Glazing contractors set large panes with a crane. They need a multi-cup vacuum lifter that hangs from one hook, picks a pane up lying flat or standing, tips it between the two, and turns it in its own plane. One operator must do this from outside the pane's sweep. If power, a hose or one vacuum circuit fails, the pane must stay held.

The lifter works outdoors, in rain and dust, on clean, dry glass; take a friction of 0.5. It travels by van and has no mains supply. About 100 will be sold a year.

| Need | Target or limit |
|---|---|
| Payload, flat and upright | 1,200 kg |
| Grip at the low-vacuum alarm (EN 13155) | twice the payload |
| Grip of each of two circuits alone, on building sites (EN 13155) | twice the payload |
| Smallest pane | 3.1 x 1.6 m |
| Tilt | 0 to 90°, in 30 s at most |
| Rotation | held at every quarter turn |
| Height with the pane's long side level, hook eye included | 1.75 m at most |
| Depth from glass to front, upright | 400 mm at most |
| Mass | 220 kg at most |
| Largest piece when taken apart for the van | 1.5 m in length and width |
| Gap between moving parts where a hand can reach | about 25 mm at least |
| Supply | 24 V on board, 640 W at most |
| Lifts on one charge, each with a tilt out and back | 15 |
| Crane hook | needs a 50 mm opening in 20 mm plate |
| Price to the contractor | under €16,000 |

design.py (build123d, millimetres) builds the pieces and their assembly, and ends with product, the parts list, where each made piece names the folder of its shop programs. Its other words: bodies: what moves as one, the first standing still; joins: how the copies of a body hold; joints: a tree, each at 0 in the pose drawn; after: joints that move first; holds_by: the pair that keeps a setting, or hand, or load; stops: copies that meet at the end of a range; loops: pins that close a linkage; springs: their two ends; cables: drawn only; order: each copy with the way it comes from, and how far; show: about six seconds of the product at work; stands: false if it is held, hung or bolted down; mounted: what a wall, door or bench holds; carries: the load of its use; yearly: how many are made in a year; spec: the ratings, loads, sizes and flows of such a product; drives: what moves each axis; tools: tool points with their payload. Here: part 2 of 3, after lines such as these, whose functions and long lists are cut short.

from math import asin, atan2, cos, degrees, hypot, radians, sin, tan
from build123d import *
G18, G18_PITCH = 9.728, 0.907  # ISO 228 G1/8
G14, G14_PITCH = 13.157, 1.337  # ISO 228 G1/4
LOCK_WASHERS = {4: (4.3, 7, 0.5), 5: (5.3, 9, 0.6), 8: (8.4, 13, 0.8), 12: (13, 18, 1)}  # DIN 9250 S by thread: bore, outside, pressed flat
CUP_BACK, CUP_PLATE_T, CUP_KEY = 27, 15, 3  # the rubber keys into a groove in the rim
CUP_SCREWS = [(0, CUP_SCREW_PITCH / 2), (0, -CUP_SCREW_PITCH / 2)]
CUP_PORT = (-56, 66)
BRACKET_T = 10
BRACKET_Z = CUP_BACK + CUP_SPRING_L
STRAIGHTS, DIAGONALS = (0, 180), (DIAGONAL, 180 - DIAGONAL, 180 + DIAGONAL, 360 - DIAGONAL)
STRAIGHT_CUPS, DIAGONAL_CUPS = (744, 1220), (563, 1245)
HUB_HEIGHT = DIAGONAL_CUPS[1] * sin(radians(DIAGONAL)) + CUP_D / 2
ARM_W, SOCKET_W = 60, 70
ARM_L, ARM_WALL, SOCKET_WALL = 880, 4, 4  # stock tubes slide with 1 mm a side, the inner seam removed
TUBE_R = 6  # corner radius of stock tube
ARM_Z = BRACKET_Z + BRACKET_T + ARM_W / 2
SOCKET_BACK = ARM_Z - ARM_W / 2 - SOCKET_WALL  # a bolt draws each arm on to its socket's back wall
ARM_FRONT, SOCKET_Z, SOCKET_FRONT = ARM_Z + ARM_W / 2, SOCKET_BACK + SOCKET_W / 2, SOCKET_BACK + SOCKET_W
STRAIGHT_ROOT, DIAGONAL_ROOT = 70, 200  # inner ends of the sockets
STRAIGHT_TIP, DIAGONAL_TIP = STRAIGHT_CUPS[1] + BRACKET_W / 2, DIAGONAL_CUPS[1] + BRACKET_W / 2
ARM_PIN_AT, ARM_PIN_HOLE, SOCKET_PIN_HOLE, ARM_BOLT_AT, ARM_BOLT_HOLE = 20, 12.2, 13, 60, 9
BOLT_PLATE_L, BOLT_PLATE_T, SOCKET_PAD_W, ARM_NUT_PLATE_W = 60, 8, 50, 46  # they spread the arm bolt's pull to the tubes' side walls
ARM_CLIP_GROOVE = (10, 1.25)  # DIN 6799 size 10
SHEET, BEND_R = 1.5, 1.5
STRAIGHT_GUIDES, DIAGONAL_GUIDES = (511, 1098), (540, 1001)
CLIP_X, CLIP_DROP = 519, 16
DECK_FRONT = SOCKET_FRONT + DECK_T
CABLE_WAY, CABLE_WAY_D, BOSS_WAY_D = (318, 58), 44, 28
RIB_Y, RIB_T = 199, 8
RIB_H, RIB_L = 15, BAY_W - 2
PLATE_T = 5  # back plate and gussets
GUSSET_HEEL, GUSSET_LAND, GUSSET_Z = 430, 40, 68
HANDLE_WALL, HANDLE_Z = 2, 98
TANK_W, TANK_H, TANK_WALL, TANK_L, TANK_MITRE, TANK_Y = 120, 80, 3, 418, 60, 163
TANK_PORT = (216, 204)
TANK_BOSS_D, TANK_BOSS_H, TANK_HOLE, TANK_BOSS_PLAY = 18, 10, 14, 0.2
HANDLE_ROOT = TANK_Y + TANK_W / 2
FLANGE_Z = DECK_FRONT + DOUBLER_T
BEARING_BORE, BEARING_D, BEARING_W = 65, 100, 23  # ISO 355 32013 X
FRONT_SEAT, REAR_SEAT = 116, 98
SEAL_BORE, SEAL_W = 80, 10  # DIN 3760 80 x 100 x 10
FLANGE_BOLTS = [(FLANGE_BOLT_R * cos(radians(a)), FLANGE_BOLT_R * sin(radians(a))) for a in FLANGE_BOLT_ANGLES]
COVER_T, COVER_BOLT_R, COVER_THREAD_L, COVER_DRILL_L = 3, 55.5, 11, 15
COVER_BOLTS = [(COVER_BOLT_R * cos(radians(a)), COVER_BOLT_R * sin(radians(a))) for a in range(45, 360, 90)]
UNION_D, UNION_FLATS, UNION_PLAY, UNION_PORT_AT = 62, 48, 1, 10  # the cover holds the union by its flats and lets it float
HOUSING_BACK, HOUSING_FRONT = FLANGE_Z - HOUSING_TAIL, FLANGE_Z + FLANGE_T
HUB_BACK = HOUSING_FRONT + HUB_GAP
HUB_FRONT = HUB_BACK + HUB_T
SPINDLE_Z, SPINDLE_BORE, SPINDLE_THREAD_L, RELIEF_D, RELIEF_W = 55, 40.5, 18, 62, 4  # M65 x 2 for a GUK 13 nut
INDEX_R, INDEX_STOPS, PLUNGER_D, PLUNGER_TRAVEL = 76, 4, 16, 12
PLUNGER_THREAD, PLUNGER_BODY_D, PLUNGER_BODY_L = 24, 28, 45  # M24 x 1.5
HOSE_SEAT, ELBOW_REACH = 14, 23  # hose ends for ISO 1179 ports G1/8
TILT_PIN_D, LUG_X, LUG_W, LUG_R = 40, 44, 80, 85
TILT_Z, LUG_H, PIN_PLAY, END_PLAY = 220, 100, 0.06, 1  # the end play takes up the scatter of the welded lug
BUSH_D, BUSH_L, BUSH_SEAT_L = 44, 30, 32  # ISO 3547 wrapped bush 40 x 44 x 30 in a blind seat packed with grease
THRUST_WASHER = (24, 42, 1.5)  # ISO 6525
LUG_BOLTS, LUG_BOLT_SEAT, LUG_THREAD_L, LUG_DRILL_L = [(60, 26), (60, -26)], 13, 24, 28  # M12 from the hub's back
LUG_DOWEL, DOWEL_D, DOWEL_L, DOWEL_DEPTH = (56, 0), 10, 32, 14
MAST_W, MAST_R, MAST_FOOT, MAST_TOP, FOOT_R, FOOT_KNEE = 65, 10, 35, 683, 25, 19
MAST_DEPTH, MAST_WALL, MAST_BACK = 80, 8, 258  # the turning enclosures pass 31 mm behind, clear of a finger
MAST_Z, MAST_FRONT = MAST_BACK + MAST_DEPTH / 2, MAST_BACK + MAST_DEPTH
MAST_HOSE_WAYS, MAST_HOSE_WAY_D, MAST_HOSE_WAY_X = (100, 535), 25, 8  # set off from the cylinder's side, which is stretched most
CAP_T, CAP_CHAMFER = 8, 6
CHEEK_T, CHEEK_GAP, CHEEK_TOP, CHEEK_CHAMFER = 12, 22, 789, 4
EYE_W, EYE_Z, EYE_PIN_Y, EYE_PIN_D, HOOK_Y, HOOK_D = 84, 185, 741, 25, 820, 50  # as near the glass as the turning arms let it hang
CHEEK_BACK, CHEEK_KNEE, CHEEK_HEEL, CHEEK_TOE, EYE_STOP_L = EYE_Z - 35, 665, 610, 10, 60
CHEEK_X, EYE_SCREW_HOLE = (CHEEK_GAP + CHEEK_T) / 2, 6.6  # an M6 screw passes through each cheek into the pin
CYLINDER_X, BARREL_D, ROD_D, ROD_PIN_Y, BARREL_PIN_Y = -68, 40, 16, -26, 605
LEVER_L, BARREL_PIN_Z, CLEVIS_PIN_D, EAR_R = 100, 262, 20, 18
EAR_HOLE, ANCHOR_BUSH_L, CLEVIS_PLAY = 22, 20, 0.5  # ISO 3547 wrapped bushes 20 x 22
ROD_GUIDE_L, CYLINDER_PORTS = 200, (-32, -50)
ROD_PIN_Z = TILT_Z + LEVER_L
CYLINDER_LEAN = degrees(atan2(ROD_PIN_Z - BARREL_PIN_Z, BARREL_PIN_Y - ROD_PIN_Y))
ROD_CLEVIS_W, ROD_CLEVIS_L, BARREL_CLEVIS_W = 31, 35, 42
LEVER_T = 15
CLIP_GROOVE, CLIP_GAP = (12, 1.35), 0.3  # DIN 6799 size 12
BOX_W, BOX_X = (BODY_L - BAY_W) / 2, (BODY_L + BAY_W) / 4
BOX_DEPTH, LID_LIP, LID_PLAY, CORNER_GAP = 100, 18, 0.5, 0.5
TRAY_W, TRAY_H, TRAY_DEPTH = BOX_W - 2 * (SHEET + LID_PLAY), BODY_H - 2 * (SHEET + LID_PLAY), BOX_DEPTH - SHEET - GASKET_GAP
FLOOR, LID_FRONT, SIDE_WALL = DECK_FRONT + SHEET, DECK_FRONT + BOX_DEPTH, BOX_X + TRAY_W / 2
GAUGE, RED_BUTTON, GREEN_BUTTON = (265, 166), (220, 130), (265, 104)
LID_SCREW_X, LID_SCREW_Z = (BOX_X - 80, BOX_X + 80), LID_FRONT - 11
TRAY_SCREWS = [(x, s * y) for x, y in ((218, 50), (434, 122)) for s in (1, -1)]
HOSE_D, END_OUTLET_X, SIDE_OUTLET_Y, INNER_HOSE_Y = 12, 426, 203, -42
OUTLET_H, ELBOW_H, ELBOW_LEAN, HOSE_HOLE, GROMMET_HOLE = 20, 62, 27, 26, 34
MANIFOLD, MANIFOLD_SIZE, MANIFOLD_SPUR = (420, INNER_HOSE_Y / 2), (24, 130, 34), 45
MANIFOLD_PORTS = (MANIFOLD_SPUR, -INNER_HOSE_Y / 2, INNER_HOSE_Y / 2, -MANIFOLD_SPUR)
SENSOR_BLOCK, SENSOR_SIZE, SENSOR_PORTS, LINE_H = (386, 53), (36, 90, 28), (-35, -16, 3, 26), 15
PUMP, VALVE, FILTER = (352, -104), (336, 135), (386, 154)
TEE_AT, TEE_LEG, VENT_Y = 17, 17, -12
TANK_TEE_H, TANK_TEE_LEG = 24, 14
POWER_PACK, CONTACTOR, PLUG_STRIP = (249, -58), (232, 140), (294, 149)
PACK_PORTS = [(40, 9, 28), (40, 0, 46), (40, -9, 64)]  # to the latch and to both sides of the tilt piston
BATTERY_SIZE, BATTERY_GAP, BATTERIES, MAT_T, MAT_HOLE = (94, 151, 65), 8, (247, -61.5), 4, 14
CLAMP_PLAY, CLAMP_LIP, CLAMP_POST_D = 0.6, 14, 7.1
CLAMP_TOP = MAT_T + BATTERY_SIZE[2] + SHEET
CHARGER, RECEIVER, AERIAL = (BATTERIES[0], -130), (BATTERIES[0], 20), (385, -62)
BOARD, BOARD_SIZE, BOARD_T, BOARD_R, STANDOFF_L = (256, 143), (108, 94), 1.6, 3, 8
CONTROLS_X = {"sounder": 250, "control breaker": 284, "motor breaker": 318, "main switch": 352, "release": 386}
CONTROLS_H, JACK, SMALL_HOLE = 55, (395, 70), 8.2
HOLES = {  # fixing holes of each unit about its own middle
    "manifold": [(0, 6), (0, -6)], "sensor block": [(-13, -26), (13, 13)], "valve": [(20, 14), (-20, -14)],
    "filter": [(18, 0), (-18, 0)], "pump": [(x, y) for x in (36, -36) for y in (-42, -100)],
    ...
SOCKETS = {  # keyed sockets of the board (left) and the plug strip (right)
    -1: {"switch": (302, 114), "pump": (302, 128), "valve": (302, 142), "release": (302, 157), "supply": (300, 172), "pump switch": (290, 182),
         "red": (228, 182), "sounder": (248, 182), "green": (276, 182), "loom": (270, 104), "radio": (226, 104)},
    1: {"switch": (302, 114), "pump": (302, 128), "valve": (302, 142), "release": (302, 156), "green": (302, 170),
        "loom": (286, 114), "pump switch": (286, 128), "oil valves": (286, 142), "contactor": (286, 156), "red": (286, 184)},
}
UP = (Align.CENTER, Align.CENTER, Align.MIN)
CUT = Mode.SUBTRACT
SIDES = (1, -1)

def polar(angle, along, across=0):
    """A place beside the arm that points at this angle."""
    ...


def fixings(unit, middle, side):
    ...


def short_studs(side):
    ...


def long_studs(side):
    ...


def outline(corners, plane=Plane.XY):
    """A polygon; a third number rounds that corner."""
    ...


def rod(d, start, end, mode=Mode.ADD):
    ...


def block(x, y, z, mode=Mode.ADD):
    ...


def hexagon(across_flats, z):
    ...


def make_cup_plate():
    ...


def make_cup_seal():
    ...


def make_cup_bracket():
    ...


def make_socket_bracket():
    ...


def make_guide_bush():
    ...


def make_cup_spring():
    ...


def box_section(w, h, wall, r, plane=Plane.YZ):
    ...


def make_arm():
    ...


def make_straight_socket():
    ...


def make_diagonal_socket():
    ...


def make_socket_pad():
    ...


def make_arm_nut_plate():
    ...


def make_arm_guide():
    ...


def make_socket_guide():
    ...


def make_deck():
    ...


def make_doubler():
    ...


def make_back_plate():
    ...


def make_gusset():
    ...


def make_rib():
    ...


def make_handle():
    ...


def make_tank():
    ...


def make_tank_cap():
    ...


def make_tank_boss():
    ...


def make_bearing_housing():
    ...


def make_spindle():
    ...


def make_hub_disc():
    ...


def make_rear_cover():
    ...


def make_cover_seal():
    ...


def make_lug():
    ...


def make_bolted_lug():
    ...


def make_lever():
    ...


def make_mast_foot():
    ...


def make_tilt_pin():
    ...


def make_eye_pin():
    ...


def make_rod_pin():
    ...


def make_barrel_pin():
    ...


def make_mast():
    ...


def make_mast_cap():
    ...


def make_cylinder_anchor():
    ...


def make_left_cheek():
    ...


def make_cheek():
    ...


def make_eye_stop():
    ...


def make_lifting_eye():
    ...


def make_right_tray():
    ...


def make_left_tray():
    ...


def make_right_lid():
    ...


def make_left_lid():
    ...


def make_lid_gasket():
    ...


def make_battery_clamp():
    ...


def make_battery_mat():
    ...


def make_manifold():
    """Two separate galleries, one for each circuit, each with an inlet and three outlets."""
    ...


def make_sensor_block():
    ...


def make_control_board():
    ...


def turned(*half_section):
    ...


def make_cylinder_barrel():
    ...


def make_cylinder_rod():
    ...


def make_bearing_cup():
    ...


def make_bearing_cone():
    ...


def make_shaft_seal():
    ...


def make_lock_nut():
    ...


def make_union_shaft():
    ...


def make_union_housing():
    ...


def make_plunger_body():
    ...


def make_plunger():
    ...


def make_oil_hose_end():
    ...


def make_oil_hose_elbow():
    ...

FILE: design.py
def make_arm_pin():
    groove, root = SOCKET_W + CLIP_GAP, ARM_CLIP_GROOVE[0] / 2
    tail = groove + ARM_CLIP_GROOVE[1]
    with BuildPart() as pin:
        revolve(outline([(0, -3), (9, -3, 1), (9, 0), (6, 0), (6, groove), (root, groove), (root, tail), (6, tail), (6, 74), (5, 75), (0, 75)], Plane.XZ), Axis.Z)
    return pin.part


def make_arm_plug():
    with BuildPart() as plug:
        with BuildSketch(Plane.YZ):
            RectangleRounded(ARM_W, ARM_W, TUBE_R)
        extrude(amount=1.5)
        extrude(box_section(ARM_W - 2 * ARM_WALL, ARM_W - 2 * ARM_WALL, 2, 3), -14)
    return plug.part


def make_hose_clip():
    with BuildPart() as clip:
        rod(14, (-8, 0, 0), (8, 0, 0))
        block((-8, 8), (6.1, 7), (-CLIP_DROP - 6, 0))
        rod(HOSE_D, (-8, 0, 0), (8, 0, 0), CUT)
        rod(4.5, (0, 0, -CLIP_DROP), (0, 8, -CLIP_DROP), CUT)
    return clip.part


def make_outlet_fitting():
    with BuildPart() as fitting:
        revolve(outline([(0, -6), (G14 / 2, -6), (G14 / 2, 0), (10, 0), (10, 17), (8, 17), (8, 18), (11, 18), (11, 20), (0, 20)], Plane.XZ), Axis.Z)
        rod(HOSE_D, (0, 0, 8), (0, 0, 20), CUT)
        extrude(hexagon(7, -6), 14, mode=CUT)
    return fitting.part


def make_hose_fitting():
    with BuildPart() as fitting:
        extrude(hexagon(21, 0), 8)
        Hole(HOSE_D / 2)
        add(make_outlet_fitting())
    return fitting.part


def push_in(tube):
    with BuildPart() as fitting:
        revolve(outline([(0, -6), (G18 / 2, -6), (G18 / 2, 0), (7, 0), (7, 13), (5.5, 13), (5.5, 14), (7, 14), (7, 16), (0, 16)], Plane.XZ), Axis.Z)
        rod(tube, (0, 0, 8), (0, 0, 16), CUT)
        extrude(hexagon(0.75 * tube, -6), 14, mode=CUT)
    return fitting.part


def make_tube_fitting():
    return push_in(8)


def make_gauge_fitting():
    return push_in(4)


def make_inlet_screen():
    with BuildPart() as screen:
        Cylinder(G14 / 2, 6, align=UP)
        extrude(hexagon(8, 0), 5, mode=CUT)
        with GridLocations(2.4, 2.4, 3, 3):
            Hole(0.9)
    return screen.part


def make_bulkhead_coupler():
    return turned((6, 2), (13, 2), (13, 0), (11, 0), (11, -12), (7, -12), (7, -20), (4, -20), (4, -12), (3, -12), (3, -10), (6, -10))


def make_bulkhead_elbow():
    with BuildPart() as elbow:
        revolve(outline([(0, 18), (7, 18, 3), (7, 2), (13, 2), (13, 0), (11, 0), (11, -12), (7, -12), (7, -20), (0, -20)], Plane.XZ), Axis.Z)
        rod(16, (0, 0, 10.7), (20, 0, 10.7))
        rod(HOSE_D, (9, 0, 10.7), (20, 0, 10.7), CUT)
        rod(7, (0, 0, 10.7), (9, 0, 10.7), CUT)
        rod(6, (0, 0, -20), (0, 0, 13), CUT)
        rod(8, (0, 0, -20), (0, 0, -12), CUT)
    return elbow.part


def make_drain_tap():
    with BuildPart() as tap:
        rod(G18, (0, 0, -7), (0, 0, 7))
        extrude(hexagon(14, 0), 5)
        block((-12, 12), (-1.5, 1.5), (6, 12))
    return tap.part


def grommet(hole, bore):
    r = hole / 2
    return turned((bore / 2, -1.5), (r + 2, -1.5), (r + 2, 0), (r, 0), (r, SHEET), (r + 2, SHEET), (r + 2, SHEET + 1.5), (bore / 2, SHEET + 1.5))


def make_mast_grommet():
    r = MAST_HOSE_WAY_D / 2
    with BuildPart() as bushing:
        revolve(outline([(r - 3, -1.5), (r + 2, -1.5), (r + 2, 0), (r - 0.1, 0), (r - 0.1, MAST_WALL), (r + 0.4, MAST_WALL),
                         (r - 0.5, MAST_WALL + 2.5), (r - 1.1, MAST_WALL + 2.5), (r - 1.1, 0), (r - 3, 0)], Plane.XZ), Axis.Z)
        with PolarLocations(r, 6):
            Box(4, 3, 2 * MAST_WALL, align=UP, mode=CUT)
        Box(2 * r, 1, 4 * MAST_WALL, align=(Align.MIN, Align.CENTER, Align.CENTER), mode=CUT)  # slit, to go round the laid hoses
    return bushing.part


def make_tank_tee():
    with BuildPart() as tee:
        rod(G18, (0, 0, -6), (0, 0, 0))
        Box(15, 15, TANK_TEE_H, align=UP)
        rod(14, (0, 0, TANK_TEE_H / 2), (TANK_TEE_LEG, 0, TANK_TEE_H / 2))
        Hole(3)
        rod(5.8, (0, 0, TANK_TEE_H / 2), (TANK_TEE_LEG, 0, TANK_TEE_H / 2), CUT)
        rod(G18, (0, 0, TANK_TEE_H - 7), (0, 0, TANK_TEE_H), CUT)
        rod(G18, (TANK_TEE_LEG - 7, 0, TANK_TEE_H / 2), (TANK_TEE_LEG, 0, TANK_TEE_H / 2), CUT)
    return tee.part


def make_tee():
    with BuildPart() as tee:
        revolve(outline([(0, -6), (G18 / 2, -6), (G18 / 2, 0), (7, 0), (7, TEE_AT + TEE_LEG), (0, TEE_AT + TEE_LEG)], Plane.XZ), Axis.Z)
        rod(13, (0, 0, TEE_AT), (0, TEE_LEG, TEE_AT))
        Hole(3)
        rod(5.8, (0, 0, TEE_AT), (0, TEE_LEG, TEE_AT), CUT)
        rod(8, (0, TEE_LEG - 8, TEE_AT), (0, TEE_LEG, TEE_AT), CUT)
        rod(8, (0, 0, TEE_AT + TEE_LEG - 8), (0, 0, TEE_AT + TEE_LEG), CUT)
    return tee.part


def make_vent_filter():
    with BuildPart() as vent:
        revolve(outline([(0, -6), (G18 / 2, -6), (G18 / 2, 4), (4, 14), (0, 14)], Plane.XZ), Axis.Z)
        extrude(hexagon(13, 0), 4)
        Hole(3, 12)
    return vent.part


def make_vacuum_pump():
    with BuildPart() as pump:
        extrude(outline([(-42, -108), (-28, -108), (-28, -56), (28, -56), (28, -108), (42, -108), (42, 16), (-42, 16)]), 3, dir=(0, 0, 1))
        block((-24, 24), (-30, 30), (3, 64))  # crankcase
        rod(54, (0, -30, 36), (0, -108, 36))  # motor
        rod(22, (0, -108, 36), (0, -112, 36))
        block((-7, 7), (-102, -88), (60, 68))  # lead outlet
        rod(52, (-34, 0, 36), (34, 0, 36))
        for s in SIDES:
            head = Plane(origin=(s * 32, 0, 36), x_dir=(0, 1, 0), z_dir=(s, 0, 0))
            for start, thick, size in ((0, 5, 60), (5, 3, 57), (8, 9, 60)):  # diaphragm flange, valve plate, cover
                with BuildSketch(head.offset(start)):
                    RectangleRounded(size, size, 8)
                extrude(amount=thick)
            with BuildSketch(head.offset(17)):
                Rectangle(48, 3)
                Rectangle(3, 48)
                with GridLocations(46, 46, 2, 2):
                    Circle(3.5)
            extrude(amount=3)
        rod(G18, (0, 30, 50), (0, 22, 50), CUT)
        rod(12, (0, 30, 22), (0, 44, 22))  # silencer
        with Locations(*HOLES["pump"]):
            Hole(4.5 / 2, 3)
    return pump.part


def make_check_valve():
    with BuildPart() as valve:
        revolve(outline([(0, -6), (G18 / 2, -6), (G18 / 2, 0), (7, 0), (7, 36), (0, 36)], Plane.XZ), Axis.Z)
        extrude(hexagon(16, 2), 18)
        rod(8, (0, 0, 28), (0, 0, 36), CUT)
        Hole(3)
    return valve.part


def make_release_valve():
    with BuildPart() as valve:
        Box(50, 40, 3, align=UP)
        Box(28, 50, 30, align=UP)
        block((-13, 13), (-2, 24), (30, 60))  # both coils
        rod(12, (0, 11, 60), (0, 11, 64))
        rod(6, (0, -25, LINE_H), (0, 25, LINE_H), CUT)
        rod(5.8, (0, VENT_Y, LINE_H), (0, VENT_Y, 30), CUT)
        rod(G18, (0, VENT_Y, 22), (0, VENT_Y, 30), CUT)
        for s in SIDES:
            rod(G18, (0, s * 17, LINE_H), (0, s * 25, LINE_H), CUT)
        with Locations(*HOLES["valve"]):
            Hole(4.5 / 2)
    return valve.part


def make_filter():
    with BuildPart() as inline:
        Box(46, 16, 3, align=UP)
        Box(14, 36, 6, align=UP)
        rod(23, (0, -22, LINE_H), (0, 22, LINE_H))
        rod(26, (0, 17, LINE_H), (0, 23, LINE_H))  # twist-lock cap
        rod(14, (0, -30, LINE_H), (0, 30, LINE_H))
        rod(19, (0, -17, LINE_H), (0, 17, LINE_H), CUT)
        rod(6, (0, -30, LINE_H), (0, 30, LINE_H), CUT)
        for s in SIDES:
            rod(8, (0, s * 22, LINE_H), (0, s * 30, LINE_H), CUT)
        with Locations(*HOLES["filter"]):
            Hole(4.5 / 2)
    return inline.part


def make_vacuum_switch():
    with BuildPart() as switch:
        revolve(outline([(2, -6), (G18 / 2, -6), (G18 / 2, 8), (12, 8), (12, 32, 2), (6, 32), (6, 40), (0, 40), (0, 0), (2, 0)], Plane.XZ), Axis.Z)
        extrude(hexagon(19, 0), 8)
    return switch.part


def make_gauge():
    with BuildPart() as gauge:
        revolve(outline([(0, -26), (26, -26), (26, 0), (31, 0), (31, 6, 1), (27, 6), (27, 3), (0, 3)], Plane.XZ), Axis.Z)
        with Locations((0, 0, 3)):
            with PolarLocations(23, 11, -45, 297):
                Box(4, 0.6, 0.6, mode=CUT)
            with PolarLocations(8, 1, -45):
                Box(24, 1, 1)
        block((-6, 6), (-12, 6), (-46, -26))
        rod(4, (0, -12, -40.5), (0, -4, -40.5), CUT)
    return gauge.part


def make_button():
    return turned((0, -28), (9, -28), (9, -16), (11, -16), (11, 0), (12.5, 0), (12.5, 3), (10, 3), (10, 6, 1.5), (0, 6))


def make_key_switch():
    with BuildPart() as switch:
        revolve(outline([(0, -24), (9, -24), (9, -14), (11, -14), (11, 0), (12.5, 0), (12.5, 1.5), (7, 1.5), (7, 3), (0, 3)], Plane.XZ), Axis.Z)
        block((-4, 4), (-1, 1), (-10, 3), CUT)
    return switch.part


def make_guarded_button():
    return turned((0, -24), (9, -24), (9, -14), (11, -14), (11, 0), (12.5, 0), (12.5, 3.5), (9, 3.5), (9, 0.5), (8, 0.5), (8, 1.5), (0, 1.5))


def make_sounder():
    return turned((0, -24), (9, -24), (9, -14), (11, -14), (11, 0), (12.5, 0), (12.5, 3, 1), (2, 3), (2, 0), (0, 0))


def make_aerial():
    return turned((0, -10), (4, -10), (4, 0), (6, 0), (6, 12), (4, 56, 3), (0, 56))


def make_breaker():
    return turned((0, -24), (9, -24), (9, -14), (11, -14), (11, 0), (12.5, 0), (12.5, 1.5), (5, 1.5), (5, 3.5), (0, 3.5))


def make_jack():
    return turned((0, -13), (3.25, -13), (3.25, -8), (4, -8), (4, 0), (5, 0), (5, 2), (2.8, 2), (2.8, -7), (0, -7))


def make_battery():
    with BuildPart() as battery:
        Box(*BATTERY_SIZE, align=UP)
        fillet(battery.edges(), 2)
        with Locations((-49, -60, 18), (-49, -60, 46)):  # 6.3 mm tabs
            Box(6, 6.3, 3)
    return battery.part


def make_charger():
    with BuildPart() as charger:
        Box(30, 102, 3, align=UP)
        Box(56, 78, 20, align=UP)
        with Locations((0, 0, 20)):
            with GridLocations(8, 0, 6, 1):
                Box(3, 78, 6, mode=CUT)
        with Locations(*HOLES["module"]):
            Hole(4.5 / 2)
    return charger.part


def make_receiver():
    with BuildPart() as receiver:
        Box(30, 102, 3, align=UP)
        Box(70, 78, 22, align=UP)
        with Locations(*HOLES["module"]):
            Hole(4.5 / 2)
    return receiver.part


def make_power_pack():
    with BuildPart() as pack:
        block((-40, 40), (-25, 25), (4, 75))  # pump and relief valve
        rod(70, (0, -25, 39.5), (0, -125, 39.5))  # bladder tank, for any attitude
        rod(70, (0, 25, 39.5), (0, 135, 39.5))  # motor
        rod(20, (0, -125, 39.5), (0, -131, 39.5))
        block((-14, 14), (135, 143), (48, 64))  # terminal box
        block((-14, 14), (-20, 20), (75, 95))  # direction valve
        rod(18, (0, -52, 85.5), (0, 52, 85.5))
        block((-38, -18), (-12, 12), (75, 95))  # seat valve for the latch
        rod(18, (-28, 0, 85.5), (-28, 44, 85.5))
        with Locations((0, 60), (0, -60)):
            Box(95, 20, 3, align=UP)
            Box(44, 20, 14, align=UP)
        for x, y, z in PACK_PORTS:
            rod(G18, (x, y, z), (x - 8, y, z), CUT)
        with Locations(*HOLES["power pack"]):
            Hole(4.5 / 2)
    return pack.part


def make_contactor():
    with BuildPart() as contactor:
        Box(24, 76, 3, align=UP)
        Box(40, 50, 30, align=UP)
        with Locations((-10, -12, 30), (10, -12, 30)):
            Cylinder(5, 6, align=UP)
        with Locations(*HOLES["contactor"]):
            Hole(4.5 / 2)
    return contactor.part


def make_plug_strip():
    with BuildPart() as strip:
        Box(16, 116, 3, align=UP)
        Box(32, 86, 12, align=UP)
        with Locations(*[(x - PLUG_STRIP[0], y - PLUG_STRIP[1], 12) for x, y in SOCKETS[1].values()]):
            Box(11, 11, 8, align=UP)
        with Locations(*HOLES["plug strip"]):
            Hole(4.5 / 2)
    return strip.part


def cap_screw(d, length, head_d, key):
    with BuildPart() as screw:
        revolve(outline([(0, -length), (d / 2 - 0.5, -length), (d / 2, 0.5 - length), (d / 2, 0), (head_d / 2, 0), (head_d / 2, d, 0.1 * d), (0, d)], Plane.XZ), Axis.Z)
        extrude(hexagon(key, d), -0.55 * d, mode=CUT)
    return screw.part


def button_screw(d, length, head_d, key):
    with BuildPart() as screw:
        revolve(outline([(0, -length), (d / 2, -length), (d / 2, 0), (head_d / 2, 0), (head_d / 2, 0.08 * d),
                         (0.4 * head_d, 0.33 * d), (0.4 * d, 0.55 * d), (0, 0.55 * d)], Plane.XZ), Axis.Z)
        extrude(hexagon(key, 0.55 * d), -0.33 * d, mode=CUT)
    return screw.part


def hex_bolt(d, length, across_flats, head):
    with BuildPart() as bolt:
        rod(d, (0, 0, -length), (0, 0, 0))
        extrude(hexagon(across_flats, 0), head)
    return bolt.part


def make_shoulder_screw():
    with BuildPart() as screw:
        revolve(outline([(0, -43), (4, -43), (4, -30), (5, -30), (5, 0), (8, 0), (8, 5.5), (6.5, 7), (0, 7)], Plane.XZ), Axis.Z)
        extrude(hexagon(5, 7), -4, mode=CUT)
    return screw.part


def hex_nut(d, across_flats, height):
    with BuildPart() as nut:
        extrude(hexagon(across_flats, 0), height)
        Hole(d / 2)
    return nut.part


def make_stud_nut():
    with BuildPart() as nut:
        extrude(hexagon(7, 0), 3.2)
        Cylinder(3.2, 5, align=UP)
        Hole(2)
    return nut.part


def ring(bore, d, length):
    return turned((bore / 2, 0), (d / 2, 0), (d / 2, length), (bore / 2, length))


def lock_washer(d):
    """Conical and ribbed on both faces; drawn pressed flat and plain"""
    return ring(*LOCK_WASHERS[d])


def e_clip(groove_d, d, thickness):
    with BuildPart() as clip:
        with BuildSketch():
            Circle(d / 2)
            Circle(groove_d / 2, mode=CUT)
            Rectangle(d, 0.85 * groove_d, align=(Align.MIN, Align.CENTER), mode=CUT)
        extrude(amount=thickness)
    return clip.part


def make_clinch_nut():
    return turned((2, -0.9), (2.7, -0.9), (2.7, 0), (3.95, 0), (3.95, 2), (2, 2))


# ---------------------------------------------------------------- places

HANG = Pos(0, 0, HUB_HEIGHT) * Rot(90, 0, 0)
FRONT, BACK, ABOVE, BELOW, RIGHT, LEFT = (0, 0, 1), (0, 0, -1), (0, 1, 0), (0, -1, 0), (1, 0, 0), (-1, 0, 0)


def at(x, y, z, facing=FRONT, x_dir=None):
    """A place in lifter coordinates, with the piece's z along facing."""
    return HANG * Plane(origin=(x, y, z), z_dir=facing, x_dir=x_dir or (FRONT if facing[0] else RIGHT)).location


def on_arm(angle, along, z):
    return HANG * Rot(0, 0, angle) * Pos(along, 0, z)


def in_box(side, x, y, h=0, facing=FRONT):
    """A place above an enclosure's floor; the left one mirrors the right."""
    return at(side * x, y, FLOOR + h, (side * facing[0], *facing[1:]))


def outward(angle):
    """1 if the left of this diagonal arm looks away from the straight arms, else -1."""
    return 1 if sin(radians(2 * angle)) > 0 else -1


# Arm by arm: angle, tip, guide on the socket, guide on the arm
ARMS = [(a, STRAIGHT_TIP, *STRAIGHT_GUIDES) for a in STRAIGHTS] + [(a, DIAGONAL_TIP, *DIAGONAL_GUIDES) for a in DIAGONALS]
# Pin by pin: angle, radius, side of the head
ARM_PINS = [(a, tip - ARM_L + ARM_PIN_AT, s) for (a, tip, _, _), s in zip(ARMS, [*SIDES, *map(outward, DIAGONALS)])]
# Cup by cup: angle, radius, side of the port; six outer, two inner straight, four inner diagonal
CUPS = ([(a, STRAIGHT_CUPS[1], -s) for a, s in zip(STRAIGHTS, SIDES)] + [(a, DIAGONAL_CUPS[1], -outward(a)) for a in DIAGONALS]
        + [(a, STRAIGHT_CUPS[0], -s) for a, s in zip(STRAIGHTS, SIDES)] + [(a, DIAGONAL_CUPS[0], outward(a)) for a in DIAGONALS])
CUP_POSTS = [polar(a, r, y) for a, r, _ in CUPS for _, y in CUP_SCREWS]
# Tube fittings of one enclosure: x, y, height, facing
FITTINGS = ([(MANIFOLD[0], MANIFOLD[1] + y, MANIFOLD_SIZE[2], FRONT) for y in MANIFOLD_PORTS]
            + [(MANIFOLD[0], MANIFOLD[1] + s * MANIFOLD_SIZE[1] / 2, OUTLET_H, (0, s, 0)) for s in SIDES]
            + [(SENSOR_BLOCK[0], SENSOR_BLOCK[1] + y, SENSOR_SIZE[2], FRONT) for y in SENSOR_PORTS[:2]]
            + [(SENSOR_BLOCK[0], SENSOR_BLOCK[1] + SENSOR_SIZE[1] / 2, LINE_H, ABOVE)]
            + [(VALVE[0], VALVE[1] + 25, LINE_H, ABOVE)])
TEE = (VALVE[0], VALVE[1] - 25, LINE_H)
TANK_TEE_FOOT = SOCKET_FRONT + TANK_BOSS_H - FLOOR
UNION_PORT_Z = SPINDLE_Z - 25

if __name__ == "__main__":
    tanks = [at(0, s * TANK_Y, SOCKET_FRONT - TANK_H / 2, x_dir=(s, 0, 0)) for s in SIDES]
    mitre = radians(TANK_MITRE)
    tank_ends = [t * Plane((s * TANK_L / 2, 0, 0), x_dir=(s * sin(mitre), cos(mitre), 0), z_dir=(s * cos(mitre), -sin(mitre), 0)).location
                 for t in tanks for s in SIDES]
    tank_ports = [t * Pos(-TANK_PORT[0], TANK_PORT[1] - TANK_Y, TANK_H / 2) for t in tanks]
    tank_tees = [p * Pos(0, 0, TANK_BOSS_H) * Rot(0, 0, 180) for p in tank_ports]
    tank_drains = [t * Pos(0, TANK_PORT[1] - TANK_Y, -TANK_H / 2) * Rot(180, 0, 0) for t in tanks]
    plates = [on_arm(a, r, CUP_BACK - CUP_PLATE_T) if hand == 1 else on_arm(a, r, CUP_BACK) * Rot(180, 0, 0) for a, r, hand in CUPS]
    cup_ports = [polar(a, r + CUP_PORT[0], hand * CUP_PORT[1]) for a, r, hand in CUPS]
    gussets = [at(sx * GUSSET_HEEL, sy * SOCKET_W / 2, GUSSET_Z, (0, 0, sx * sy), (sx, 0, 0)) for sx, sy in ((1, 1), (-1, 1), (-1, -1), (1, -1))]
    arm_pins = [on_arm(a, r, ARM_Z) * Pos(0, s * SOCKET_W / 2) * Rot(90 * s, 0, 0) for a, r, s in ARM_PINS]
    bearings = [at(0, 0, FRONT_SEAT), at(0, 0, REAR_SEAT, BACK)]
    lean = Rot(-CYLINDER_LEAN, 0, 0)
    cylinder = at(CYLINDER_X, BARREL_PIN_Y, BARREL_PIN_Z) * lean
    oil_ports = ([at(s * UNION_PORT_AT, 0, SPINDLE_Z + 14) for s in SIDES] + [at(UNION_FLATS / 2, s * UNION_PORT_AT, UNION_PORT_Z, RIGHT) for s in SIDES]
                 + [at(0, INDEX_R, FLANGE_Z - PLUNGER_BODY_L, BACK)] + [cylinder * Pos(0, -40, z) * Rot(-90, 0, 0) for z in CYLINDER_PORTS])
    clevises = [(ROD_CLEVIS_W, ROD_PIN_Y, ROD_PIN_Z), (BARREL_CLEVIS_W, BARREL_PIN_Y, BARREL_PIN_Z)]
    couplers = [in_box(side, END_OUTLET_X, s * TRAY_H / 2, OUTLET_H, (0, s, 0)) for side in SIDES for s in SIDES]
    elbows = [at(side * SIDE_WALL, s * SIDE_OUTLET_Y, FLOOR + ELBOW_H, (side, 0, 0), (0, s * sin(radians(ELBOW_LEAN)), -cos(radians(ELBOW_LEAN))))
              for side in SIDES for s in SIDES]
    gauges, reds, greens = ([at(s * x, y, LID_FRONT) for s in SIDES] for x, y in (GAUGE, RED_BUTTON, GREEN_BUTTON))
    controls = {name: in_box(-1, x, TRAY_H / 2, CONTROLS_H, ABOVE) for name, x in CONTROLS_X.items()}
    right_release = in_box(1, CONTROLS_X["release"], TRAY_H / 2, CONTROLS_H, ABOVE)
    aerial = in_box(-1, *AERIAL, -SHEET, BACK)
    jack = in_box(-1, JACK[0], -TRAY_H / 2, JACK[1], BELOW)
    behind = Pos(0, 0, -SHEET) * Rot(180, 0, 0)
    lid_screws = [at(side * x, s * TRAY_H / 2, LID_SCREW_Z, (0, s, 0)) for side in SIDES for s in SIDES for x in LID_SCREW_X]
    studs = ([at(*p, DECK_FRONT) for s in SIDES for p in short_studs(s)]
             + [at(*p, FLOOR + CLAMP_TOP - SHEET) for module in (CHARGER, RECEIVER) for p in fixings("module", module, -1)])
    block_tops = [at(*p, FLOOR + size[2]) for s in SIDES for p, size in zip(long_studs(s), [MANIFOLD_SIZE] * 2 + [SENSOR_SIZE] * 2)]
    lug_seats = [at(*p, HUB_BACK + LUG_BOLT_SEAT, BACK) for p in LUG_BOLTS]
    cover_seats = [at(*p, HOUSING_BACK - COVER_T, BACK) for p in COVER_BOLTS]
    arm_seats = [on_arm(a, tip - ARM_L + ARM_BOLT_AT, SOCKET_BACK - BOLT_PLATE_T) * Rot(180, 0, 0) for a, tip, _, _ in ARMS]
    tray_seats = [in_box(s, *p) for s in SIDES for p in TRAY_SCREWS]
    lid_seats = [p * Pos(0, 0, LID_PLAY + SHEET) for p in lid_screws]

    def placed(piece, places):
        return [place * piece for place in places]

    def on_washers(d, seats):
        return [seat * Pos(0, 0, LOCK_WASHERS[d][2]) for seat in seats]

    assembly = Compound(children=[
        at(0, EYE_PIN_Y, EYE_Z, LEFT) * make_lifting_eye(),  # Lifting eye-1
        at(0, MAST_FOOT, MAST_Z) * make_mast(),  # Mast-1
        at(0, 0, TILT_Z, LEFT) * make_mast_foot(),  # Mast foot-1
        at(0, MAST_TOP, MAST_Z, ABOVE) * make_mast_cap(),  # Mast cap-1
        at(CYLINDER_X, BARREL_PIN_Y, BARREL_PIN_Z, LEFT) * make_cylinder_anchor(),  # Cylinder anchor-1
        at(CHEEK_X, EYE_PIN_Y, EYE_Z, LEFT) * make_cheek(),  # Cheek-1
        at(-CHEEK_X, EYE_PIN_Y, EYE_Z, LEFT) * make_left_cheek(),  # Left cheek-1
        at(0, MAST_TOP + CAP_T - CHEEK_T / 2, EYE_Z) * make_eye_stop(),  # Eye stop-1
        at(0, EYE_PIN_Y, EYE_Z, LEFT) * make_eye_pin(),  # Eye pin-1
        *placed(button_screw(6, 40, 10.5, 4), [at(s * CHEEK_X, EYE_PIN_Y, CHEEK_BACK, BACK) for s in SIDES]),  # Eye screw
        at(0, 0, TILT_Z, LEFT) * make_tilt_pin(),  # Tilt pin-1
        *placed(make_mast_grommet(), [at(MAST_HOSE_WAY_X, y, MAST_BACK) for y in MAST_HOSE_WAYS]),  # Mast grommet
        at(CYLINDER_X - ANCHOR_BUSH_L / 2, BARREL_PIN_Y, BARREL_PIN_Z, RIGHT) * ring(CLEVIS_PIN_D, EAR_HOLE, ANCHOR_BUSH_L),  # Anchor bush-1
        at(CYLINDER_X - LEVER_T / 2, ROD_PIN_Y, ROD_PIN_Z, RIGHT) * ring(CLEVIS_PIN_D, EAR_HOLE, LEVER_T),  # Lever bush-1
        cylinder * make_cylinder_barrel(),  # Cylinder barrel-1
        at(CYLINDER_X, ROD_PIN_Y, ROD_PIN_Z) * lean * make_cylinder_rod(),  # Cylinder rod-1
        at(CYLINDER_X - BARREL_CLEVIS_W / 2, BARREL_PIN_Y, BARREL_PIN_Z, RIGHT) * make_barrel_pin(),  # Barrel pin-1
        at(CYLINDER_X - ROD_CLEVIS_W / 2, ROD_PIN_Y, ROD_PIN_Z, RIGHT) * make_rod_pin(),  # Rod pin-1
        *placed(e_clip(CLIP_GROOVE[0], 23, 1.3), [at(CYLINDER_X + w / 2 + CLIP_GAP, y, z, RIGHT, BACK) for w, y, z in clevises]),  # Pin clip
        at(0, 0, HUB_BACK) * make_hub_disc(),  # Hub disc-1
        at(0, 0, SPINDLE_Z) * make_spindle(),  # Spindle-1
        on_arm(180, LUG_X, HUB_FRONT) * make_lug(),  # Lug-1
        on_arm(0, LUG_X, HUB_FRONT) * make_bolted_lug(),  # Bolted lug-1
        *placed(cap_screw(12, 30, 18, 10), on_washers(12, lug_seats)),  # Lug screw
        *placed(lock_washer(12), lug_seats),  # Lug lock washer
        at(*LUG_DOWEL, HUB_BACK) * ring(0, DOWEL_D, DOWEL_L),  # Lug dowel-1
        at(CYLINDER_X, ROD_PIN_Y, ROD_PIN_Z, LEFT) * make_lever(),  # Lever-1
        *placed(ring(TILT_PIN_D, BUSH_D, BUSH_L), [at(s * LUG_X, 0, TILT_Z, (s, 0, 0)) for s in SIDES]),  # Tilt bush

        *placed(ring(*THRUST_WASHER), [at(s * (LUG_X + BUSH_SEAT_L), 0, TILT_Z, (-s, 0, 0)) for s in SIDES]),  # Thrust washer
        at(0, INDEX_R, FLANGE_Z) * make_plunger_body(),  # Plunger body-1
        at(0, INDEX_R, FLANGE_Z) * make_plunger(),  # Plunger-1
        at(0, 0, FLANGE_Z) * make_bearing_housing(),  # Bearing housing-1
        *placed(make_bearing_cup(), bearings),  # Bearing outer ring
        *placed(make_bearing_cone(), bearings),  # Bearing inner ring
        at(0, 0, HOUSING_FRONT - SEAL_W) * make_shaft_seal(),  # Shaft seal-1
        at(0, 0, REAR_SEAT - BEARING_W, BACK) * make_lock_nut(),  # Lock nut-1
        at(0, 0, SPINDLE_Z) * make_union_shaft(),  # Union shaft-1
        at(0, 0, SPINDLE_Z) * make_union_housing(),  # Union housing-1
        *placed(make_oil_hose_end(), oil_ports),  # Oil hose end
        at(0, 0, HOUSING_BACK - COVER_T) * make_rear_cover(),  # Rear cover-1
        at(0, 0, HOUSING_BACK) * make_cover_seal(),  # Cover seal-1
        *placed(button_screw(5, 12, 9.5, 3), on_washers(5, cover_seats)),  # Cover screw
        *placed(lock_washer(5), cover_seats),  # Cover lock washer
        *placed(cap_screw(10, 25, 16, 8), [at(*p, SOCKET_FRONT, BACK) for p in FLANGE_BOLTS]),  # Flange screw
        at(0, 0, SOCKET_FRONT) * make_deck(),  # Deck-1
        at(0, 0, DECK_FRONT) * make_doubler(),  # Doubler-1
        at(0, 0, SOCKET_BACK - PLATE_T) * make_back_plate(),  # Back plate-1
        *placed(make_rib(), [at(0, s * RIB_Y, DECK_FRONT + RIB_H / 2) for s in SIDES]),  # Rib
        *placed(make_straight_socket(), [on_arm(a, STRAIGHT_ROOT, SOCKET_Z) for a in STRAIGHTS]),  # Straight socket
        *placed(make_diagonal_socket(), [on_arm(a, DIAGONAL_ROOT, SOCKET_Z) for a in DIAGONALS]),  # Diagonal socket
        *placed(make_gusset(), gussets),  # Gusset
        *placed(make_socket_bracket(), [on_arm(a, r, BRACKET_Z) for a, r, _ in CUPS[8:]]),  # Socket bracket
        *placed(make_socket_guide(), [on_arm(a, r, SOCKET_FRONT) for a, _, r, _ in ARMS]),  # Socket guide
        *placed(make_tank(), tanks),  # Tank
        *placed(make_tank_cap(), tank_ends),  # Tank cap
        *placed(make_tank_boss(), tank_ports + tank_drains),  # Tank boss
        *placed(make_drain_tap(), [p * Pos(0, 0, TANK_BOSS_H) for p in tank_drains]),  # Drain tap
        *placed(make_handle(), [at(0, s * HANDLE_ROOT, HANDLE_Z, x_dir=(s, 0, 0)) for s in SIDES]),  # Handle
        *placed(make_hose_clip(), [at(s * CLIP_X, INNER_HOSE_Y, ARM_FRONT) for s in SIDES]),  # Hose clip
        *placed(button_screw(4, 5, 7.6, 2.5), [at(s * CLIP_X, -SOCKET_W / 2 - 0.9, ARM_FRONT - CLIP_DROP, BELOW) for s in SIDES]),  # Clip screw
        *placed(make_arm(), [on_arm(a, tip - ARM_L, ARM_Z) for a, tip, _, _ in ARMS]),  # Arm
        *placed(make_arm_plug(), [on_arm(a, tip, ARM_Z) for a, tip, _, _ in ARMS]),  # Arm plug
        *placed(make_arm_guide(), [on_arm(a, r, ARM_FRONT) for a, _, _, r in ARMS]),  # Arm guide
        *placed(make_arm_pin(), arm_pins),  # Arm pin
        *placed(e_clip(ARM_CLIP_GROOVE[0], 20, 1.2), [p * Pos(0, 0, SOCKET_W + CLIP_GAP) * Rot(0, 0, 180) for p in arm_pins]),  # Arm clip
        *placed(make_socket_pad(), [on_arm(a, tip - ARM_L + ARM_BOLT_AT, SOCKET_BACK - BOLT_PLATE_T) for a, tip, _, _ in ARMS]),  # Socket pad
        *placed(make_arm_nut_plate(), [on_arm(a, tip - ARM_L + ARM_BOLT_AT, ARM_Z - ARM_W / 2 + ARM_WALL) for a, tip, _, _ in ARMS]),  # Arm nut plate
        *placed(hex_bolt(8, 25, 13, 5.3), on_washers(8, arm_seats)),  # Arm bolt
        *placed(lock_washer(8), arm_seats),  # Arm lock washer
        *placed(make_cup_bracket(), [on_arm(a, r, BRACKET_Z) for a, r, _ in CUPS[:8]]),  # Cup bracket
        *placed(make_guide_bush(), [at(*p, BRACKET_Z) for p in CUP_POSTS]),  # Guide bush
        *placed(make_cup_spring(), [at(*p, CUP_BACK) for p in CUP_POSTS]),  # Cup spring
        *placed(make_shoulder_screw(), [at(*p, BRACKET_Z + BRACKET_T) for p in CUP_POSTS]),  # Shoulder screw
        *placed(make_cup_plate(), plates),  # Cup plate
        *placed(make_cup_seal(), [on_arm(a, r, 0) for a, r, _ in CUPS]),  # Cup seal
        *placed(make_inlet_screen(), [at(*p, CUP_BACK - CUP_PLATE_T) for p in cup_ports]),  # Inlet screen
        *placed(make_hose_fitting(), [at(*p, CUP_BACK) for p in cup_ports]),  # Hose fitting
        *placed(make_outlet_fitting(), [in_box(s, MANIFOLD[0] + MANIFOLD_SIZE[0] / 2, y, OUTLET_H, RIGHT) for s in SIDES for y in (0, INNER_HOSE_Y)]),  # Outlet fitting
        at(BOX_X, 0, DECK_FRONT) * make_right_tray(),  # Right tray-1
        at(-BOX_X, 0, DECK_FRONT) * make_left_tray(),  # Left tray-1
        at(BOX_X, 0, LID_FRONT, BACK, LEFT) * make_right_lid(),  # Right lid-1
        at(-BOX_X, 0, LID_FRONT, BACK, LEFT) * make_left_lid(),  # Left lid-1
        *placed(make_lid_gasket(), [at(s * BOX_X, 0, LID_FRONT - SHEET, BACK) for s in SIDES]),  # Lid gasket
        *placed(button_screw(4, 8, 7.6, 2.5), on_washers(4, tray_seats)),  # Tray screw
        *placed(button_screw(4, 8, 7.6, 2.5), on_washers(4, lid_seats)),  # Lid screw
        *placed(lock_washer(4), tray_seats + lid_seats),  # Enclosure lock washer
        *placed(make_clinch_nut(), [p * behind for p in lid_screws]),  # Clinch nut
        *placed(ring(0, 4, 12), studs),  # Stud
        *placed(ring(0, 4, 45), [at(*p, DECK_FRONT) for s in SIDES for p in fixings("manifold", MANIFOLD, s)]),  # Manifold stud
        *placed(ring(0, 4, 38), [at(*p, DECK_FRONT) for s in SIDES for p in fixings("sensor block", SENSOR_BLOCK, s)]),  # Sensor stud
        *placed(make_stud_nut(), [p * Pos(0, 0, SHEET + 3) for p in studs] + block_tops),  # Stud nut
        *placed(grommet(GROMMET_HOLE, 28), [in_box(side, CABLE_WAY[0], s * CABLE_WAY[1], -SHEET) for side in SIDES for s in SIDES]),  # Grommet
        *placed(grommet(HOSE_HOLE, 19), [in_box(s, SIDE_WALL - SHEET, y, OUTLET_H, RIGHT) for s in SIDES for y in (0, INNER_HOSE_Y)]),  # Hose grommet
        *placed(make_manifold(), [at(s * MANIFOLD[0], MANIFOLD[1], FLOOR, x_dir=(s, 0, 0)) for s in SIDES]),  # Manifold
        *placed(make_sensor_block(), [in_box(s, *SENSOR_BLOCK) for s in SIDES]),  # Sensor block
        *placed(make_vacuum_pump(), [in_box(s, *PUMP) for s in SIDES]),  # Vacuum pump
        *placed(make_check_valve(), [in_box(s, PUMP[0], PUMP[1] + 30, 50, ABOVE) for s in SIDES]),  # Check valve
        *placed(make_release_valve(), [in_box(s, *VALVE) for s in SIDES]),  # Release valve
        *placed(make_tee(), [in_box(s, *TEE, BELOW) for s in SIDES]),  # Tee
        *placed(make_vent_filter(), [in_box(s, VALVE[0], VALVE[1] + VENT_Y, 30) for s in SIDES]),  # Vent filter
        *placed(make_filter(), [in_box(s, *FILTER) for s in SIDES]),  # Filter
        *placed(make_tube_fitting(), [in_box(s, *f) for s in SIDES for f in FITTINGS] + [p * Pos(0, 0, TANK_TEE_H) for p in tank_tees]),  # Tube fitting
        *placed(make_tank_tee(), tank_tees),  # Tank tee
        *placed(make_vacuum_switch(), [p * Pos(TANK_TEE_LEG, 0, TANK_TEE_H / 2) * Rot(0, 90, 0) for p in tank_tees]),  # Pump switch
        *placed(make_gauge_fitting(), [in_box(s, SENSOR_BLOCK[0], SENSOR_BLOCK[1] + SENSOR_PORTS[2], SENSOR_SIZE[2]) for s in SIDES]),  # Gauge fitting
        *placed(make_vacuum_switch(), [in_box(s, SENSOR_BLOCK[0], SENSOR_BLOCK[1] + SENSOR_PORTS[3], SENSOR_SIZE[2]) for s in SIDES]),  # Vacuum switch
        *placed(make_bulkhead_coupler(), couplers),  # Bulkhead coupler
        *placed(make_bulkhead_elbow(), elbows),  # Bulkhead elbow
        *placed(make_gauge(), gauges),  # Gauge
        *placed(ring(52, 60, 6), [p * behind for p in gauges]),  # Gauge nut
        *placed(make_button(), reds),  # Red button
        *placed(make_button(), greens),  # Green button
        controls["sounder"] * make_sounder(),  # Sounder-1
        controls["control breaker"] * make_breaker(),  # Control breaker-1
        controls["motor breaker"] * make_breaker(),  # Breaker-1
        controls["main switch"] * make_key_switch(),  # Main switch-1
        *placed(make_guarded_button(), [right_release, controls["release"]]),  # Release button
        *placed(hex_nut(22, 25, 3), [p * behind for p in [*couplers, *elbows, *reds, *greens, *controls.values(), right_release]]),  # Panel nut
        aerial * make_aerial(),  # Aerial-1
        aerial * behind * hex_nut(8, 13, 4),  # Aerial nut-1
        jack * make_jack(),  # Charging jack-1
        jack * behind * hex_nut(8, 13, 4),  # Jack nut-1
        in_box(1, *POWER_PACK) * make_power_pack(),  # Power pack-1
        *placed(make_oil_hose_elbow(), [at(POWER_PACK[0] + x, POWER_PACK[1] + y, FLOOR + h, RIGHT, BACK) for x, y, h in PACK_PORTS]),  # Oil hose elbow
        in_box(1, *CONTACTOR) * make_contactor(),  # Contactor-1
        in_box(1, *PLUG_STRIP) * make_plug_strip(),  # Plug strip-1
        in_box(-1, *BATTERIES) * make_battery_mat(),  # Battery mat-1
        *placed(make_battery(), [in_box(-1, BATTERIES[0], BATTERIES[1] + s * (BATTERY_SIZE[1] + BATTERY_GAP) / 2, MAT_T) for s in SIDES]),  # Battery
        in_box(-1, *BATTERIES, CLAMP_TOP) * Rot(0, 180, 0) * make_battery_clamp(),  # Battery clamp-1
        *placed(ring(4, CLAMP_POST_D, 16), [at(*p, DECK_FRONT) for p in fixings("clamp", BATTERIES, -1)]),  # Clamp standoff
        *placed(cap_screw(4, 65, 7, 3), [at(*p, FLOOR + CLAMP_TOP) for p in fixings("clamp", BATTERIES, -1)]),  # Clamp screw
        in_box(-1, *CHARGER, CLAMP_TOP) * make_charger(),  # Charger-1
        in_box(-1, *RECEIVER, CLAMP_TOP) * make_receiver(),  # Radio receiver-1
        in_box(-1, *BOARD, STANDOFF_L - SHEET) * make_control_board(),  # Control board-1
        *placed(ring(3, 4.2, STANDOFF_L), [at(*p, DECK_FRONT) for p in fixings("board", BOARD, -1)]),  # Board standoff
        *placed(button_screw(3, 6, 5.7, 2), [at(*p, DECK_FRONT + STANDOFF_L + BOARD_T) for p in fixings("board", BOARD, -1)]),  # Board screw
    ])


# ---------------------------------------------------------------- hoses and cables

def world(x, y, z):
    return [x, -z, y + HUB_HEIGHT]


def way(direction):
    x, y, z = direction
    return [x, -z, y]


def run(d, finish, corners, bodies="frame"):
    """A hose or cable along straight lines, bent at each corner to a little over three diameters."""
    # Plugs and cable ties are left out
    points = [Vector(*c) for c in corners]
    bodies = [bodies] * len(points) if isinstance(bodies, str) else bodies
    legs = [b - a for a, b in zip(points, points[1:])]
    heads = [leg.normalized() for leg in legs]
    turns = [radians(a.get_angle(b)) for a, b in zip(heads, heads[1:])]
    wanted = [0] + [3.2 * d * tan(t / 2) for t in turns] + [0]
    room = [min(1, (leg.length - 0.5) / (a + b or 1)) for leg, a, b in zip(legs, wanted, wanted[1:])]
    through = [(bodies[0], points[0], heads[0])]
    for i, turn in enumerate(turns, 1):
        reach, before, after = wanted[i] * min(room[i - 1], room[i]), heads[i - 1], heads[i]
        through += [(bodies[i], points[i] - before * reach, before),
                    (bodies[i], points[i] + (after - before).normalized() * reach * tan(turn / 4), (before + after).normalized()),
                    (bodies[i], points[i] + after * reach, after)]
    through.append((bodies[-1], points[-1], heads[-1]))
    return {"d": d, "finish": finish, "through": [[body, world(*p), way(h)] for body, p, h in through]}


def boxed(side, *corners):
    """Corners given above the floor of the right enclosure, for either one."""
    return [(side * x, y, FLOOR + h) for x, y, h in corners]


def seat(number, along=8):
    """A place on that fitting's axis; the tube ends 8 mm from the port's face."""
    x, y, h, facing = FITTINGS[number]
    return tuple(Vector(x, y, h) + Vector(facing) * along)


def over(point, h):
    return (*point[:2], h)


GREEN_HOSE, TUBE, OIL_HOSE, LEAD, PLUS = "#14dc1e plastic", "#3c78d8 plastic", "black rubber", "dark grey plastic", "red plastic"


def cup_hose(number):
    angle, r, hand = CUPS[number]
    side, s = (1 if cos(radians(angle)) > 0 else -1), (1 if sin(radians(angle)) > 0 else -1)
    port, on_top, outlet = polar(angle, r + CUP_PORT[0], hand * CUP_PORT[1]), ARM_FRONT + HOSE_D / 2 + 0.5, FLOOR + OUTLET_H
    fitting_x = side * (MANIFOLD[0] + MANIFOLD_SIZE[0] / 2 + 8)
    over_the_edge = [(*polar(angle, r - 76), on_top), (*port, on_top + 5)]
    if number < 2:
        corners = [(fitting_x, 0, outlet), (side * 462, 0, outlet), (side * 510, 0, on_top + 6), (side * 572, 0, on_top + 6), (side * 605, 0, on_top), *over_the_edge]
    elif number < 6:
        x, slope, z = side * (SIDE_WALL + 10.7), tan(radians(ELBOW_LEAN)), FLOOR + ELBOW_H
        corners = [(x, s * (SIDE_OUTLET_Y + drop * slope), z - drop) for drop in (8, 60)]
        corners += [(*polar(angle, 598), on_top + 6), (*polar(angle, 635), on_top), *over_the_edge]
    elif number < 8:  # the right inner cup has the mirror image of the left one's hose, port and clip
        beside = -(ARM_W + HOSE_D) / 2 - 1
        corners = [(fitting_x, INNER_HOSE_Y, outlet), (side * 467, INNER_HOSE_Y, outlet), (side * 496, INNER_HOSE_Y, ARM_FRONT),
                   (side * 574, INNER_HOSE_Y, ARM_FRONT), (side * 600, beside, ARM_FRONT), (port[0], beside, ARM_FRONT), (*port, CUP_BACK + 32)]
    else:
        corners = [(side * END_OUTLET_X, s * (TRAY_H / 2 - 10), outlet), (side * END_OUTLET_X, s * 229, outlet), (side * 437, s * 274, outlet), (*port, CUP_BACK + 40)]
    return run(HOSE_D, GREEN_HOSE, corners + [(*port, CUP_BACK + 8)], ["frame"] * len(corners) + [f"cup {number + 1}"])


def vacuum_tubes(side):
    """The right unit feeds the upper galleries, the left unit the lower ones."""
    inlet, other = (seat(1), -side) if side == 1 else (seat(2), -side)
    coupler_y, elbow_x, tank = TRAY_H / 2 - 12, SIDE_WALL - 12, (TANK_PORT[0], -side * TANK_PORT[1], TANK_TEE_FOOT + TANK_TEE_H + 8)
    down, up, level = (CABLE_WAY[0], CABLE_WAY[1] + 7), (CABLE_WAY[0], CABLE_WAY[1] - 7), (-30 if side == 1 else -44)
    round_hub = [(215, 47, level), (120, 47, level), (60, 96, level)]
    tee_run, tee_branch = (TEE[0], TEE[1] - TEE_AT - TEE_LEG + 8, LINE_H), (TEE[0], TEE[1] - TEE_AT, LINE_H + TEE_LEG - 8)
    to_tank = [over(tank, 87), (345, -130, 87), over(tee_branch, 87)] if side == 1 else [over(tank, 80), (305, 206, 80), over(tee_branch, 80)]
    arch = 89 if side == 1 else 76
    routes = [
        [(PUMP[0], PUMP[1] + 58, 50), (PUMP[0], -20, 50), (VALVE[0], 40, LINE_H), tee_run],  # check valve to the tee on the release valve
        [tank, *to_tank, tee_branch],  # tank to the tee
        [seat(9), (VALVE[0], 210, LINE_H), (FILTER[0], 210, LINE_H), (FILTER[0], FILTER[1] + 22, LINE_H)],  # release valve to filter
        [(FILTER[0], FILTER[1] - 22, LINE_H), seat(8)],  # filter to sensor block
        [seat(7), over(seat(7), 76), over(inlet, 76), inlet],  # sensor block to this side's gallery
        [seat(4), (MANIFOLD[0], 90, OUTLET_H), (END_OUTLET_X, 170, OUTLET_H), (END_OUTLET_X, coupler_y, OUTLET_H)],  # inner diagonal cups
        [seat(0), over(seat(0), 75), (440, -12, 75), (440, -80, 75), (END_OUTLET_X, -175, OUTLET_H), (END_OUTLET_X, -coupler_y, OUTLET_H)],
        [seat(3), over(seat(3), 90), (436, 0, 90), (402, 130, ELBOW_H), (402, SIDE_OUTLET_Y, ELBOW_H), (elbow_x, SIDE_OUTLET_Y, ELBOW_H)],  # outer diagonal cups
        [seat(5), (MANIFOLD[0], -122, OUTLET_H), (398, -SIDE_OUTLET_Y, ELBOW_H), (elbow_x, -SIDE_OUTLET_Y, ELBOW_H)],
    ]
    crossing = (boxed(side, seat(6), over(seat(6), 70), over(down, 70), over(down, level), *round_hub)
                + boxed(other, *reversed(round_hub), over(up, level), over(up, arch), over(inlet, arch), inlet))
    tap = (SENSOR_BLOCK[0], SENSOR_BLOCK[1] + SENSOR_PORTS[2], SENSOR_SIZE[2] + 8)
    gauge = boxed(side, tap, over(tap, 58), (362, 58, 58), (352, 107, 58), (315, 100, 58), (GAUGE[0], 135, 58), (GAUGE[0], GAUGE[1] - 4, 58))
    return [run(8, TUBE, boxed(side, *r)) for r in routes] + [run(8, TUBE, crossing), run(4, TUBE, gauge)]


def from_pack(number):
    """Out of that elbow, and down through the floor to the plane behind the frame."""
    x, y, h = PACK_PORTS[number]
    elbow = (POWER_PACK[0] + x + ELBOW_REACH, POWER_PACK[1] + y, FLOOR + h - HOSE_SEAT)
    return [elbow, over(elbow, UNION_PORT_Z)]


def tilt_hoses(n):
    """Power pack to the union's housing; the union's shaft through spindle and mast to the cylinder."""
    port, z, lean = SIDES[n] * UNION_PORT_AT, CYLINDER_PORTS[n], radians(CYLINDER_LEAN)
    feed = from_pack(n + 1) + [(110, port, UNION_PORT_Z), (UNION_FLATS / 2 + HOSE_SEAT, port, UNION_PORT_Z)]

    def barrel(along):
        return CYLINDER_X, BARREL_PIN_Y + along * cos(lean) + z * sin(lean), BARREL_PIN_Z - along * sin(lean) + z * cos(lean)

    low, high, x, crest = *MAST_HOSE_WAYS, MAST_HOSE_WAY_X - port / 2, barrel(55)
    on_hub = [(-port, 0, SPINDLE_Z + 14 + HOSE_SEAT), (-port, 0, 182), (-2 * port, 50, 182)]
    # The loop passes 48 mm inside the turning enclosures, and pays out 50 mm over the tilt; drawn rigid
    loop = [(-2 * port, 95, 181), (-port, 142, 182), (x, 142, 222), (x, low, 222)]
    on_mast = [*loop, (x, low, MAST_Z), (x, high, MAST_Z), (x, high, crest[2]), (-28, 600, crest[2]), (-28, *crest[1:])]
    bodies = ["hub"] * len(on_hub) + ["mast"] * len(on_mast) + ["barrel"] * 2
    return [run(6, OIL_HOSE, feed), run(6, OIL_HOSE, on_hub + on_mast + [crest, barrel(HOSE_SEAT - 40)], bodies)]


def latch_hose():
    behind = (0, INDEX_R, UNION_PORT_Z)
    return run(6, OIL_HOSE, from_pack(0) + [(60, *behind[1:]), behind, over(behind, FLANGE_Z - PLUNGER_BODY_L - HOSE_SEAT)])


def plug(side, name, h):
    """The last two corners of a lead: over its socket at this height, and down into it."""
    socket = SOCKETS[side][name]
    return [over(socket, h), over(socket, 20 if side == 1 else STANDOFF_L - SHEET + BOARD_T)]


def pole(name, dx=0, dh=0):
    """A terminal on the back of that part in the upper wall."""
    return CONTROLS_X[name] + dx, TRAY_H / 2 - 24, CONTROLS_H + dh


def leads(side):
    switch, coil_top, motor = (SENSOR_BLOCK[0], SENSOR_BLOCK[1] + SENSOR_PORTS[3], SENSOR_SIZE[2] + 40), (VALVE[0] - 13, VALVE[1] + 7, 48), (PUMP[0], PUMP[1] - 88, 66)
    red, green = over(RED_BUTTON, BOX_DEPTH - SHEET - 28), over(GREEN_BUTTON, BOX_DEPTH - SHEET - 28)
    on_tank = (TANK_PORT[0] + TANK_TEE_LEG + 40, -side * TANK_PORT[1], TANK_TEE_FOOT + TANK_TEE_H / 2)
    along_pack = [(294, *on_tank[1:]), (294, -195, 77), (296, -30, 77), (277, 100, 72), (277, 116, 40)] if side == 1 else [(290, *on_tank[1:]), (290, 204, 37)]
    routes = [
        [switch, over(switch, 81), (345, 112, 66), *plug(side, "switch", 64)],
        [on_tank, *along_pack, *plug(side, "pump switch", 37)],
        [motor, (PUMP[0], -150, 72), (PUMP[0] - 8, -70, 72), (332, -20, 42), (327, 30, 34), (327, 75, 34), (319, 112, 34), *plug(side, "pump", 34)],
        [coil_top, *plug(side, "valve", 48)],
        [pole("release"), (386, 172, 55), (360, 165, 42), (318, 165, 42), *plug(side, "release", 42)],
        [red, over(red, 52), (204, 150, 46), (204, 192, 38), (238, 194, 38), (240, 150, 38), (262, 148, 36) if side == 1 else (216, 148, 36), *plug(side, "red", 36)],  # slack to lift the lid
        [green, over(green, 48), (252, 135, 46), (252, 170, 45), (280, 148, 44), *plug(side, "green", 44)],
    ]
    return [run(3, LEAD, boxed(side, *r)) for r in routes]
